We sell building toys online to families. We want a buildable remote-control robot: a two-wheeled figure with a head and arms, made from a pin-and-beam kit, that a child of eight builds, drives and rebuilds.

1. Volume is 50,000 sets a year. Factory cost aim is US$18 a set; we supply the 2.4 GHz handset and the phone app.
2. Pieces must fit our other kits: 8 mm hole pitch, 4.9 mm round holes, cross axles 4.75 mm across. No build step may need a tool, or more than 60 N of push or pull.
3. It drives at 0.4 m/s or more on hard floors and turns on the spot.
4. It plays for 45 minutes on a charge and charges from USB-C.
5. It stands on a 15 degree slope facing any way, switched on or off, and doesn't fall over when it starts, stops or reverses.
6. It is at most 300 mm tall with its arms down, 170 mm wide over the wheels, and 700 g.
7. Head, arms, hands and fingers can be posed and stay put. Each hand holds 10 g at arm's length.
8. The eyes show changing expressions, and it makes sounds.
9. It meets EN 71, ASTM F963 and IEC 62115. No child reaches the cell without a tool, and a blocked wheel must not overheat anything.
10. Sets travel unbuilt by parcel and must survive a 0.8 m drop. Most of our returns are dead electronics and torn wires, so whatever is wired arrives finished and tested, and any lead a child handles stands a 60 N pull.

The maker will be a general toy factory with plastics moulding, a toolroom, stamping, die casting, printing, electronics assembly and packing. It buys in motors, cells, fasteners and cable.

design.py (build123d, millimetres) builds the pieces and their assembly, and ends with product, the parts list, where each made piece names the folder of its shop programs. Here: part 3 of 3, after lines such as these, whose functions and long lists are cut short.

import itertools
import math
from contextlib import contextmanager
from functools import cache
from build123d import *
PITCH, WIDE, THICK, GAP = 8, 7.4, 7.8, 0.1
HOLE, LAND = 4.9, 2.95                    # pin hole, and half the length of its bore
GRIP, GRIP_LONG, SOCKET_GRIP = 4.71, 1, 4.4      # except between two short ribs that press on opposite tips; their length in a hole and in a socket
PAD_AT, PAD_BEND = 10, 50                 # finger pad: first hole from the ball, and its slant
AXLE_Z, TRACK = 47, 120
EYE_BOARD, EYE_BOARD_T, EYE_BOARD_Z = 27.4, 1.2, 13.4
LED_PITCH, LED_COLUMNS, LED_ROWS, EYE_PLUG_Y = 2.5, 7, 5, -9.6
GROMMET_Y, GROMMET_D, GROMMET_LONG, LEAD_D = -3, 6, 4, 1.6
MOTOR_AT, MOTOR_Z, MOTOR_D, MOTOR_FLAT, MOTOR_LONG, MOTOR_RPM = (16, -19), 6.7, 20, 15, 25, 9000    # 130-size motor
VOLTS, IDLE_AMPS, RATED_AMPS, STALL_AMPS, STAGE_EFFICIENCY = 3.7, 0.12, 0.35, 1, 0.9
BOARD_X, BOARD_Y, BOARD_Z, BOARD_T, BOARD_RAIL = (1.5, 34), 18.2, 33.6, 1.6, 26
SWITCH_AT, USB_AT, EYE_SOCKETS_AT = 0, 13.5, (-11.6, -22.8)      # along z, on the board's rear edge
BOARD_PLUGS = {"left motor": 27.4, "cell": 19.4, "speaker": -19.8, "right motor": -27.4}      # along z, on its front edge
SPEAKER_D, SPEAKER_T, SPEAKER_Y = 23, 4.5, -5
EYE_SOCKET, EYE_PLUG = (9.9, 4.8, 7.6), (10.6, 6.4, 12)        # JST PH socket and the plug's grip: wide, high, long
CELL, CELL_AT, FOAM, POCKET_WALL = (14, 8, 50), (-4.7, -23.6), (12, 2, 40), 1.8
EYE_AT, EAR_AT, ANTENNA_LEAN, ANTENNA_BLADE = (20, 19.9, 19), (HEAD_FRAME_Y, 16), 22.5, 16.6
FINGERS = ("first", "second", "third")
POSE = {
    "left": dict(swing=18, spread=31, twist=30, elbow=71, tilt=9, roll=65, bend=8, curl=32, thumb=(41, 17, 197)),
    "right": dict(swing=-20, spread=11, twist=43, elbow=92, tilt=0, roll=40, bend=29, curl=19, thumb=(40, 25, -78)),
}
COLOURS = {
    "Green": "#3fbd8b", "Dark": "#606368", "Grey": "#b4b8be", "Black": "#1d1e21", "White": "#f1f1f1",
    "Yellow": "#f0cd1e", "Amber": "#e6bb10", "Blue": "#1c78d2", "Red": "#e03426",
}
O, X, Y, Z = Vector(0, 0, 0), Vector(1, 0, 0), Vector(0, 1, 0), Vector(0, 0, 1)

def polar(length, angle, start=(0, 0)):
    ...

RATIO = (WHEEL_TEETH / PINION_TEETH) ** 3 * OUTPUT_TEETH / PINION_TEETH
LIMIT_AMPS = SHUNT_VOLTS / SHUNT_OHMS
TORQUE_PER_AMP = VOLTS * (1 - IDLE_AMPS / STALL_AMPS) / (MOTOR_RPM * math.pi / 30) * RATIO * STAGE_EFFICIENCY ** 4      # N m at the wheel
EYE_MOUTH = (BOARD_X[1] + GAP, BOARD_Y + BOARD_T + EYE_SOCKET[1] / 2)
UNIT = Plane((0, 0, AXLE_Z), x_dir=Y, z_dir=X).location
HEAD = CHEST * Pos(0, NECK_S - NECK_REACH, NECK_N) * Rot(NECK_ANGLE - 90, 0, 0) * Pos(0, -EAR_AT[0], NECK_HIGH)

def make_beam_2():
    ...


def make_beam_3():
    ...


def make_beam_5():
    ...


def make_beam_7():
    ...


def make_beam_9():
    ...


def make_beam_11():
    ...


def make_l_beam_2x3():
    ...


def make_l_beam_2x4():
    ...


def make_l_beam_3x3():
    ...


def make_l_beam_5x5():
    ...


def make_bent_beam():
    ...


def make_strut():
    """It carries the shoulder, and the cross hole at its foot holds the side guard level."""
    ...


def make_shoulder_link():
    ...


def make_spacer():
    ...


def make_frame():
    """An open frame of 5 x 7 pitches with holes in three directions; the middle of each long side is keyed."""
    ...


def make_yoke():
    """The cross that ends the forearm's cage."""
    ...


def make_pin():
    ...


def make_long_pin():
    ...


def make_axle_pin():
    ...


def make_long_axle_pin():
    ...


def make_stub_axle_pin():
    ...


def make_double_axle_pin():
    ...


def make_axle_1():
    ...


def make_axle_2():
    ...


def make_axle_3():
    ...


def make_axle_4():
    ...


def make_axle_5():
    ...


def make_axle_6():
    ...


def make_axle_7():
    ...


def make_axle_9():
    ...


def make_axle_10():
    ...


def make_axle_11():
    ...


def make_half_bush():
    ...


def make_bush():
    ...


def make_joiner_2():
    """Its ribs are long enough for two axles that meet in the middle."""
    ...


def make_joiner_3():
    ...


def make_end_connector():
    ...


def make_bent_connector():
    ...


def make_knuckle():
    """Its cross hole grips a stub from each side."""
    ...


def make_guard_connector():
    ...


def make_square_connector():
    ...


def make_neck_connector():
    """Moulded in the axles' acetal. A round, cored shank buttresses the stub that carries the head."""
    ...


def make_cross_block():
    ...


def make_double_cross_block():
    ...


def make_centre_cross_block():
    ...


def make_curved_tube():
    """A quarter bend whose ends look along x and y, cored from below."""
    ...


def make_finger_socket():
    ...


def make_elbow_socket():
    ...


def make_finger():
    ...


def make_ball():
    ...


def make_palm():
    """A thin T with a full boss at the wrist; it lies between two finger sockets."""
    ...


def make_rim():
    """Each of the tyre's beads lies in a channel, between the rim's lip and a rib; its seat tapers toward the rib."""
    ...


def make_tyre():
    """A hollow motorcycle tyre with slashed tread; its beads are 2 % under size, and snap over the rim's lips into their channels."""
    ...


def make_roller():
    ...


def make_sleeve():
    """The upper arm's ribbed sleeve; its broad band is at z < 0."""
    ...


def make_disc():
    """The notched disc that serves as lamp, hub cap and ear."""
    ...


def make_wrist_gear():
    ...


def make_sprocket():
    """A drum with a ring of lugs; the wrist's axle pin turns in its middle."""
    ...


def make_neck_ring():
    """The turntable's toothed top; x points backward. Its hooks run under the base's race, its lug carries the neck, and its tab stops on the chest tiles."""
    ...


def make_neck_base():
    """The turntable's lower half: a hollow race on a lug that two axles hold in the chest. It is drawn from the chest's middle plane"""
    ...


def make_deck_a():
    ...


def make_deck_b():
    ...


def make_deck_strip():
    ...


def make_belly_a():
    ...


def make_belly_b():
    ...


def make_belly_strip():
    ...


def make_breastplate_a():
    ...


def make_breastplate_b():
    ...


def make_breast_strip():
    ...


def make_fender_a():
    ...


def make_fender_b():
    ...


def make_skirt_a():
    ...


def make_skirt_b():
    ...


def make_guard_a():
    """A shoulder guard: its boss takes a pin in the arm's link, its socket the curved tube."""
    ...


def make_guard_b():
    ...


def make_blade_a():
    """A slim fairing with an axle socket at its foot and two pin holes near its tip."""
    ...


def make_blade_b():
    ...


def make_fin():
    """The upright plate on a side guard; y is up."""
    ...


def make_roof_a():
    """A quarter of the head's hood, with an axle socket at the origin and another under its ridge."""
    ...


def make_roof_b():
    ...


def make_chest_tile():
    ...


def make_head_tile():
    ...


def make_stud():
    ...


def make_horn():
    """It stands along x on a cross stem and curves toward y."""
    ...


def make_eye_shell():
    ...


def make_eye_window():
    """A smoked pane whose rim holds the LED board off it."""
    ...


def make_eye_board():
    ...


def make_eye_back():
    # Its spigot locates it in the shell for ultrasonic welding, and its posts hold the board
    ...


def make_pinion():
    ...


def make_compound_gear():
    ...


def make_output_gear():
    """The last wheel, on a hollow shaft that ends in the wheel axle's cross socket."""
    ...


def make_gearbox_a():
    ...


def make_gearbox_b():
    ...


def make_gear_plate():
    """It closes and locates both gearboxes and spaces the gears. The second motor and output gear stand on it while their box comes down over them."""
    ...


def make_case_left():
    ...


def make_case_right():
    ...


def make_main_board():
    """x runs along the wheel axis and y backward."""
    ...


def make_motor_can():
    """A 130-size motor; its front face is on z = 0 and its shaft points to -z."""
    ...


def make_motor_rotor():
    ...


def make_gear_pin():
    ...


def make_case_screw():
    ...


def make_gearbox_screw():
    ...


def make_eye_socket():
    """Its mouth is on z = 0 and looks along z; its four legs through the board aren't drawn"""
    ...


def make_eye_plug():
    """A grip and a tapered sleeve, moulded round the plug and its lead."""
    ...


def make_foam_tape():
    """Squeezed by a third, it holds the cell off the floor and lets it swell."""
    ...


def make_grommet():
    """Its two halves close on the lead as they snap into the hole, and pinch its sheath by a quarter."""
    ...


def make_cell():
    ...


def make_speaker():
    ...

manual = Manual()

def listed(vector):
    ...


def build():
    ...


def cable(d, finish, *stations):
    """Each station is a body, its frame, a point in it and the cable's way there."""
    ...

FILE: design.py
def inner_wires():
    # Two wires from each plug on the main board's front edge to a motor or the speaker, and three to the cell
    wires, high, cell_top = [], BOARD_Y + BOARD_T + 2.4, CELL_AT[1] + CELL[1] / 2
    for name, z in BOARD_PLUGS.items():
        out = math.copysign(1, z)
        for k, colour in ((-2, "red"), (0, "black"), (2, "white")) if name == "cell" else ((-1, "red"), (1, "black")):
            lane = z + k if "motor" not in name else out * (25.6 + 0.6 * k)
            path = [((BOARD_X[0] + 0.4, high, z + k), -X), ((-4, high, lane), -X), ((-9.8, 14.8, lane), -Y)]
            if "motor" in name:
                tag, back = Vector(MOTOR_AT[0] - 5 * k, MOTOR_AT[1] + 3.6, out * (MOTOR_Z + MOTOR_LONG + 1)), out * 33.6
                path += [((-3, 8, lane), X), ((tag.X - 3 * k, 0, lane + out * 2), (0, -1, out * 0.5)), ((tag.X - k, -8, back), (0.3 * k, -1, 0)), (tag + 0.6 * Y, -Y)]
            elif name == "cell":
                path += [((-11, 0, lane), -Y), ((-10.2, cell_top + 5, lane + 2), -Y), ((-10.2, cell_top, lane + 2), -Y)]
            else:
                path += [((-12.5, 4, lane + 1), (-0.2, -1, 0.4)), ((-15, SPEAKER_Y + 2 * k, -13), Z), ((-15.9, SPEAKER_Y + 2 * k, -8.5), (-0.3, 0, 1))]
            wires.append(cable(0.8, f"{colour} plastic", *(("frame", UNIT, at, direction) for at, direction in path)))
    return wires


def eye_leads():
    # Four cores from each eye's plug to its grommet; sheathed from there, slack behind the neck and down the back to its plug in the drive unit
    leads, tail, socket_z = [], EYE_MOUTH[0] + EYE_PLUG[2] + 5, AXLE_Z + EYE_MOUTH[1]
    for out, socket_x in zip((1, -1), EYE_SOCKETS_AT):
        back = Vector(out * EYE_AT[0], *EYE_AT[1:])
        grommet = back + (0, -GROMMET_LONG, GROMMET_Y)
        for k, colour in enumerate(("red", "black", "yellow", "blue")):
            pin_at, core_at = back + (k - 1.5, 4.3 - EYE_BOARD_Z, EYE_PLUG_Y), grommet + (0.5 * (k // 2) - 0.25, 0, 0.5 * (k % 2) - 0.25)
            leads.append(cable(0.5, f"{colour} plastic", ("head", HEAD, pin_at, Y), ("head", HEAD, core_at, Y)))
        leads.append(cable(
            LEAD_D, "black rubber",
            ("head", HEAD, grommet, Y), ("head", HEAD, grommet + 6.5 * Y, Y), ("head", HEAD, grommet + (-5 * out, 16.5, 1), (-0.5 * out, 1, 0)), ("head", HEAD, (out * 6, 50, 12), (0, 1, -0.5)),
            ("frame", Location(), (out * 5, 34, 168), (0, 0.5, -1)), ("frame", Location(), (socket_x / 2, 36, 135), -Z), ("frame", Location(), (socket_x, tail + 11, 90), (0, 0.3, -1)),
            ("frame", Location(), (socket_x, tail + 2, socket_z), -Y), ("frame", Location(), (socket_x, tail, socket_z), -Y)))
    return leads


def copies(name, piece):
    manual.shapes[name] = piece
    return [place * piece for place in manual.places[name]]


def bores(piece):
    """The diameter and both ends of each pin hole and cross hole."""
    found = {}
    for face in piece.faces().filter_by(GeomType.CYLINDER):
        if face.radius and round(2 * face.radius, 3) in (HOLE, GRIP):
            axis = face.axis_of_rotation
            along = [(corner.center() - axis.position).dot(axis.direction) for corner in face.vertices()]
            ends = [axis.position + axis.direction * k for k in (min(along), max(along))]
            found[tuple(round(value) for value in ends[0] + ends[1])] = (round(2 * face.radius, 3), ends)
    return list(found.values())


def kit_joins():
    """A pin snaps into each round hole on it; an axle is gripped by each cross hole."""
    holes, joins = [], {}
    for name, piece in manual.shapes.items():
        for d, ends in bores(piece):
            holes += [(f"{name}-{k}", d, [tuple((place * Pos(end)).position) for end in ends]) for k, place in enumerate(manual.places[name], 1)]
    for name, piece in manual.shapes.items():
        words = name.split()
        if words[0] in COLOURS and {"pin", "axle"} & set(words):
            box = piece.bounding_box()
            for k, place in enumerate(manual.places[name], 1):
                middle, back = tuple(place.position), place.inverse() * Location()
                for other, d, ends in holes:
                    if math.dist(middle, ends[0]) < 8 * PITCH:
                        a, b = sorted(((back * Pos(end)).position for end in ends), key=lambda end: end.Z)
                        if max(math.hypot(end.X, end.Y) for end in (a, b)) < 0.2 and min(b.Z, box.max.Z) - max(a.Z, box.min.Z) > GRIP_LONG / 2:
                            if d == GRIP or "pin" in words:
                                joins[f"{name}-{k}", other] = "press" if d == GRIP else "snap"
    return [[a, b, kind] for (a, b), kind in joins.items()]


def made(name):
    """A moulded piece's entry: kit pieces are named by their colour, and share a mould between colours."""
    colour, _, shape = name.partition(" ")
    if name in OWN:
        return {"folder": name.lower().replace(" ", "_"), "material": OWN[name][0], "finish": OWN[name][1]}
    material = "acetal (POM)" if {"pin", "axle"} & set(shape.split()) else NOT_ABS.get(shape, "ABS")
    return {"folder": shape.lower().replace(" ", "_"), "material": material, "finish": f"{COLOURS[colour]} plastic"}      # ears and breast studs are translucent


NOT_ABS = {"elbow socket": "acetal (POM)", "neck base": "acetal (POM)", "neck connector": "acetal (POM)", "horn": "TPE"}
OWN = {
    "Case left": ("ABS", "#34363a plastic"), "Case right": ("ABS", "#34363a plastic"),
    "Gearbox A": ("ABS", "white plastic"), "Gearbox B": ("ABS", "white plastic"), "Gear plate": ("ABS", "white plastic"),
    "Pinion": ("acetal (POM)", "white plastic"), "Compound gear": ("PA6", "white plastic"), "Output gear": ("acetal (POM)", "white plastic"),
    "Eye shell": ("ABS", "#4d565b plastic"), "Eye back": ("ABS", "#4d565b plastic"), "Tyre": ("TPE", "black rubber"),
    "Eye window": ("PC", "clear"),      # tinted smoke grey
    "Main board": ("FR4", "green paint"), "Eye board": ("FR4", "black paint"),      # the paint is solder mask
}
MOTOR = "130-size brushed DC motor 3.7 V 9000 rpm, stall 1 A, with suppression capacitor; shaft ordered 5 mm long from the face and knurled, none at the rear"
BOUGHT = {
    "Motor": {"bought": MOTOR, "finish": "zinc steel", "material": "steel", "grams": 16},
    "Motor rotor": {"bought": MOTOR, "finish": "steel", "material": "steel", "grams": 1},
    "Gear pin": {"bought": "ISO2338 2x32"},
    "Case screw": {"bought": "TAPPING 2.2x9.5"},
    "Gearbox screw": {"bought": "TAPPING 2.2x13"},
    "Grommet": {"bought": "snap-in nylon strain-relief grommet with cable clamp, for a 6 mm hole and a 1.6 mm lead, 70 N", "finish": "black plastic", "material": "PA6", "grams": 0.15},
    "Eye socket": {"bought": "JST PH S4B-PH-K keyed four-pole through-hole socket 2 A", "finish": "white plastic", "material": "PA6", "grams": 0.3},
    "Eye plug": {"bought": "keyed four-pole plug for JST PH 2 A, with grip and strain relief moulded on its lead", "finish": "black plastic", "material": "PVC", "grams": 1.2},
    "Foam tape": {"bought": "self-adhesive foam pad 12 x 40 x 2 mm", "finish": "black rubber", "material": "foam", "grams": 0.1},
    "Cell": {"bought": "lithium polymer cell 801450 3.7 V 500 mAh 10 C with protection circuit, 10k thermistor and three-wire lead with plug", "finish": "aluminium", "material": "lithium polymer", "grams": 11},
    "Speaker": {"bought": "speaker 23 mm 8 ohm 0.5 W with lead and plug", "finish": "black plastic", "material": "steel", "grams": 3},
}

if __name__ == "__main__":
    build()
    assembly = Compound(children=[
        *copies("Black beam 2", make_beam_2()),  # Black beam 2
        *copies("Dark beam 2", make_beam_2()),  # Dark beam 2
        *copies("Green beam 2", make_beam_2()),  # Green beam 2
        *copies("Dark beam 3", make_beam_3()),  # Dark beam 3
        *copies("Green beam 3", make_beam_3()),  # Green beam 3
        *copies("Black beam 5", make_beam_5()),  # Black beam 5
        *copies("Green beam 5", make_beam_5()),  # Green beam 5
        *copies("Black beam 7", make_beam_7()),  # Black beam 7
        *copies("Green beam 7", make_beam_7()),  # Green beam 7
        *copies("Black beam 9", make_beam_9()),  # Black beam 9
        *copies("Green beam 9", make_beam_9()),  # Green beam 9
        *copies("Black beam 11", make_beam_11()),  # Black beam 11
        *copies("Green L beam 2x3", make_l_beam_2x3()),  # Green L beam 2x3
        *copies("Dark L beam 2x4", make_l_beam_2x4()),  # Dark L beam 2x4
        *copies("Black L beam 3x3", make_l_beam_3x3()),  # Black L beam 3x3
        *copies("Green L beam 3x3", make_l_beam_3x3()),  # Green L beam 3x3
        *copies("Black L beam 5x5", make_l_beam_5x5()),  # Black L beam 5x5
        *copies("Green bent beam", make_bent_beam()),  # Green bent beam
        *copies("Green strut", make_strut()),  # Green strut
        *copies("Dark shoulder link", make_shoulder_link()),  # Dark shoulder link
        *copies("Green spacer", make_spacer()),  # Green spacer
        *copies("Grey spacer", make_spacer()),  # Grey spacer
        *copies("Black frame", make_frame()),  # Black frame
        *copies("Green frame", make_frame()),  # Green frame
        *copies("Grey yoke", make_yoke()),  # Grey yoke
        *copies("Black pin", make_pin()),  # Black pin
        *copies("Blue pin", make_pin()),  # Blue pin
        *copies("Black long pin", make_long_pin()),  # Black long pin
        *copies("Blue long pin", make_long_pin()),  # Blue long pin
        *copies("Black axle pin", make_axle_pin()),  # Black axle pin
        *copies("Blue axle pin", make_axle_pin()),  # Blue axle pin
        *copies("Black long axle pin", make_long_axle_pin()),  # Black long axle pin
        *copies("Black stub axle pin", make_stub_axle_pin()),  # Black stub axle pin
        *copies("Black double axle pin", make_double_axle_pin()),  # Black double axle pin
        *copies("Black axle 1", make_axle_1()),  # Black axle 1
        *copies("Blue axle 1", make_axle_1()),  # Blue axle 1
        *copies("Black axle 2", make_axle_2()),  # Black axle 2
        *copies("Blue axle 2", make_axle_2()),  # Blue axle 2
        *copies("Blue axle 3", make_axle_3()),  # Blue axle 3
        *copies("Black axle 4", make_axle_4()),  # Black axle 4
        *copies("Grey axle 4", make_axle_4()),  # Grey axle 4
        *copies("Yellow axle 4", make_axle_4()),  # Yellow axle 4
        *copies("Black axle 5", make_axle_5()),  # Black axle 5
        *copies("Blue axle 5", make_axle_5()),  # Blue axle 5
        *copies("Grey axle 5", make_axle_5()),  # Grey axle 5
        *copies("Red axle 5", make_axle_5()),  # Red axle 5
        *copies("Yellow axle 5", make_axle_5()),  # Yellow axle 5
        *copies("Grey axle 6", make_axle_6()),  # Grey axle 6
        *copies("Black axle 7", make_axle_7()),  # Black axle 7
        *copies("Grey axle 7", make_axle_7()),  # Grey axle 7
        *copies("Black axle 9", make_axle_9()),  # Black axle 9
        *copies("Black axle 10", make_axle_10()),  # Black axle 10
        *copies("Black axle 11", make_axle_11()),  # Black axle 11
        *copies("Dark axle 11", make_axle_11()),  # Dark axle 11
        *copies("Black half bush", make_half_bush()),  # Black half bush
        *copies("Dark half bush", make_half_bush()),  # Dark half bush
        *copies("Dark bush", make_bush()),  # Dark bush
        *copies("Green bush", make_bush()),  # Green bush
        *copies("Grey bush", make_bush()),  # Grey bush
        *copies("Dark joiner 2", make_joiner_2()),  # Dark joiner 2
        *copies("Green joiner 2", make_joiner_2()),  # Green joiner 2
        *copies("Grey joiner 2", make_joiner_2()),  # Grey joiner 2
        *copies("Dark joiner 3", make_joiner_3()),  # Dark joiner 3
        *copies("Green joiner 3", make_joiner_3()),  # Green joiner 3
        *copies("Dark end connector", make_end_connector()),  # Dark end connector
        *copies("Dark bent connector", make_bent_connector()),  # Dark bent connector
        *copies("Dark knuckle", make_knuckle()),  # Dark knuckle
        *copies("Green guard connector", make_guard_connector()),  # Green guard connector
        *copies("Grey square connector", make_square_connector()),  # Grey square connector
        *copies("Dark neck connector", make_neck_connector()),  # Dark neck connector
        *copies("Dark cross block", make_cross_block()),  # Dark cross block
        *copies("Grey cross block", make_cross_block()),  # Grey cross block
        *copies("Dark double cross block", make_double_cross_block()),  # Dark double cross block
        *copies("Green centre cross block", make_centre_cross_block()),  # Green centre cross block
        *copies("Green curved tube", make_curved_tube()),  # Green curved tube
        *copies("Dark finger socket", make_finger_socket()),  # Dark finger socket
        *copies("Grey elbow socket", make_elbow_socket()),  # Grey elbow socket
        *copies("Dark finger", make_finger()),  # Dark finger
        *copies("Dark ball", make_ball()),  # Dark ball
        *copies("Dark palm", make_palm()),  # Dark palm
        *copies("Dark rim", make_rim()),  # Dark rim
        *copies("Tyre", make_tyre()),  # Tyre
        *copies("Dark roller", make_roller()),  # Dark roller
        *copies("Green sleeve", make_sleeve()),  # Green sleeve
        *copies("Amber disc", make_disc()),  # Amber disc
        *copies("Grey disc", make_disc()),  # Grey disc
        *copies("White disc", make_disc()),  # White disc
        *copies("Grey wrist gear", make_wrist_gear()),  # Grey wrist gear
        *copies("Grey sprocket", make_sprocket()),  # Grey sprocket
        *copies("Black neck ring", make_neck_ring()),  # Black neck ring
        *copies("Dark neck base", make_neck_base()),  # Dark neck base
        *copies("Dark deck A", make_deck_a()),  # Dark deck A
        *copies("Dark deck B", make_deck_b()),  # Dark deck B
        *copies("White deck strip", make_deck_strip()),  # White deck strip
        *copies("Green belly A", make_belly_a()),  # Green belly A
        *copies("Green belly B", make_belly_b()),  # Green belly B
        *copies("White belly strip", make_belly_strip()),  # White belly strip
        *copies("Green breastplate A", make_breastplate_a()),  # Green breastplate A
        *copies("Green breastplate B", make_breastplate_b()),  # Green breastplate B
        *copies("White breast strip", make_breast_strip()),  # White breast strip
        *copies("Dark fender A", make_fender_a()),  # Dark fender A
        *copies("Dark fender B", make_fender_b()),  # Dark fender B
        *copies("Dark skirt A", make_skirt_a()),  # Dark skirt A
        *copies("Dark skirt B", make_skirt_b()),  # Dark skirt B
        *copies("Green guard A", make_guard_a()),  # Green guard A
        *copies("Green guard B", make_guard_b()),  # Green guard B
        *copies("Dark blade A", make_blade_a()),  # Dark blade A
        *copies("Green blade A", make_blade_a()),  # Green blade A
        *copies("Dark blade B", make_blade_b()),  # Dark blade B
        *copies("Green blade B", make_blade_b()),  # Green blade B
        *copies("Green fin", make_fin()),  # Green fin
        *copies("Dark roof A", make_roof_a()),  # Dark roof A
        *copies("Dark roof B", make_roof_b()),  # Dark roof B
        *copies("Yellow chest tile", make_chest_tile()),  # Yellow chest tile
        *copies("Yellow head tile", make_head_tile()),  # Yellow head tile
        *copies("Blue stud", make_stud()),  # Blue stud
        *copies("Dark stud", make_stud()),  # Dark stud
        *copies("Red stud", make_stud()),  # Red stud
        *copies("Red horn", make_horn()),  # Red horn
        *copies("Eye shell", make_eye_shell()),  # Eye shell
        *copies("Eye window", make_eye_window()),  # Eye window
        *copies("Eye board", make_eye_board()),  # Eye board
        *copies("Eye back", make_eye_back()),  # Eye back
        *copies("Pinion", make_pinion()),  # Pinion
        *copies("Compound gear", make_compound_gear()),  # Compound gear
        *copies("Output gear", make_output_gear()),  # Output gear
        *copies("Gearbox A", make_gearbox_a()),  # Gearbox A
        *copies("Gearbox B", make_gearbox_b()),  # Gearbox B
        *copies("Gear plate", make_gear_plate()),  # Gear plate
        *copies("Case left", make_case_left()),  # Case left
        *copies("Case right", make_case_right()),  # Case right
        *copies("Main board", make_main_board()),  # Main board
        *copies("Motor", make_motor_can()),  # Motor
        *copies("Motor rotor", make_motor_rotor()),  # Motor rotor
        *copies("Gear pin", make_gear_pin()),  # Gear pin
        *copies("Case screw", make_case_screw()),  # Case screw
        *copies("Gearbox screw", make_gearbox_screw()),  # Gearbox screw
        *copies("Eye socket", make_eye_socket()),  # Eye socket
        *copies("Eye plug", make_eye_plug()),  # Eye plug
        *copies("Foam tape", make_foam_tape()),  # Foam tape
        *copies("Grommet", make_grommet()),  # Grommet
        *copies("Cell", make_cell()),  # Cell
        *copies("Speaker", make_speaker()),  # Speaker
    ])

    product = {
        "name": "Two-wheeled kit robot",
        "yearly": 50000,
        "pieces": {name: BOUGHT.get(name) or made(name) for name in manual.places},
        "bodies": manual.bodies,
        "joins": manual.joins + kit_joins(),      # the snap of a ball, a hinge's pin or the turntable holds it in but lets it turn
        "joints": manual.joints,
        "couples": manual.couples,

        "drives": [
            {"joint": f"{side} wheel", "by": [f"Motor-{k}", f"Motor rotor-{k}"], "speed": round(6 * MOTOR_RPM / RATIO),
             "rated": round((RATED_AMPS - IDLE_AMPS) * TORQUE_PER_AMP, 2), "peak": round((LIMIT_AMPS - IDLE_AMPS) * TORQUE_PER_AMP, 2)}
            for k, side in enumerate(POSE, 1)],
        "rolls": {"along": [0, -1, 0], "wheels": [["left wheel", "Tyre-1"], ["right wheel", "Tyre-2"], ["roller", "Dark roller-1"]]},
        "tools": [{"on": f"Dark finger-{k}", "at": listed((manual.places["Dark finger"][k - 1] * Pos(polar(PITCH, PAD_BEND, (PAD_AT, 0)))).position), "payload_kg": 0.01} for k in (2, 6)],
        # Supply: the cell's 3.7 V reaches the main board at socket BT1 and passes a resettable fuse that holds 1.1 A. Running takes 0.9 A at most, a start 1.3 A.
        # USB 5 V, 0.2 A, charges the cell through J7; the charger watches its thermistor on the third wire.
        # The slide switch is the stop: its 4 A transistor cuts the rail of the motor driver, the speaker and the 3.3 V regulator.
        # Left motor: bridge A of the driver U4, J2, two wires. Right motor: bridge B, J3, two wires. Each takes 0.3 A running.
        # The driver holds each to 0.5 A, which is 1 W in a stalled motor, and the controller, which reads both shunts, cuts a motor after 1 s at that limit.
        # It ramps starts and reversals at 0.8 m/s2, so that the roller stays on the floor.
        # It holds the motors to 3.1 V on average, which caps the speed at 0.45 m/s, so that a sill doesn't pitch the robot over.
        # Speaker: transistor Q2, J4, two wires. Eyes: 3.3 V, 0.06 A each, and I2C from J5 and J6, one four-core lead each.
        # There are no brakes or encoders. The plugs inside the case and the eyes aren't drawn
        "cables": inner_wires() + eye_leads(),
        "order": manual.steps,
        "show": [
            {"light": True, "seconds": 0.4},
            {"move": {"roll": 260, "head": -50, "left shoulder swing": -60, "right shoulder spread": 30}, "seconds": 1.6},
            {"move": {"head": 80, "right shoulder swing": -55, "right wrist roll": 90, "left elbow.turn": 40, "left wrist bend": -40, "left antenna": 35, "right antenna": 35}, "seconds": 1.4},
            {"move": {"left shoulder spread": 25, "right elbow.turn": -60, "right wrist bend": -45, "left wrist roll": -90, "left thumb.turn": -45, "right thumb.turn": -45,
                      **{f"{side} {finger} finger.turn": -45 for side in POSE for finger in FINGERS}}, "seconds": 1.2},
            {"move": {"roll": 0, "head": 0, "left shoulder swing": 0, "right shoulder swing": 0, "left antenna": 0, "right antenna": 0, "right elbow.turn": 0, "left elbow.turn": 0}, "seconds": 1.6},
        ],
        "spec": {"grams": 600, "volts": VOLTS, "run_hours": 0.75},
    }
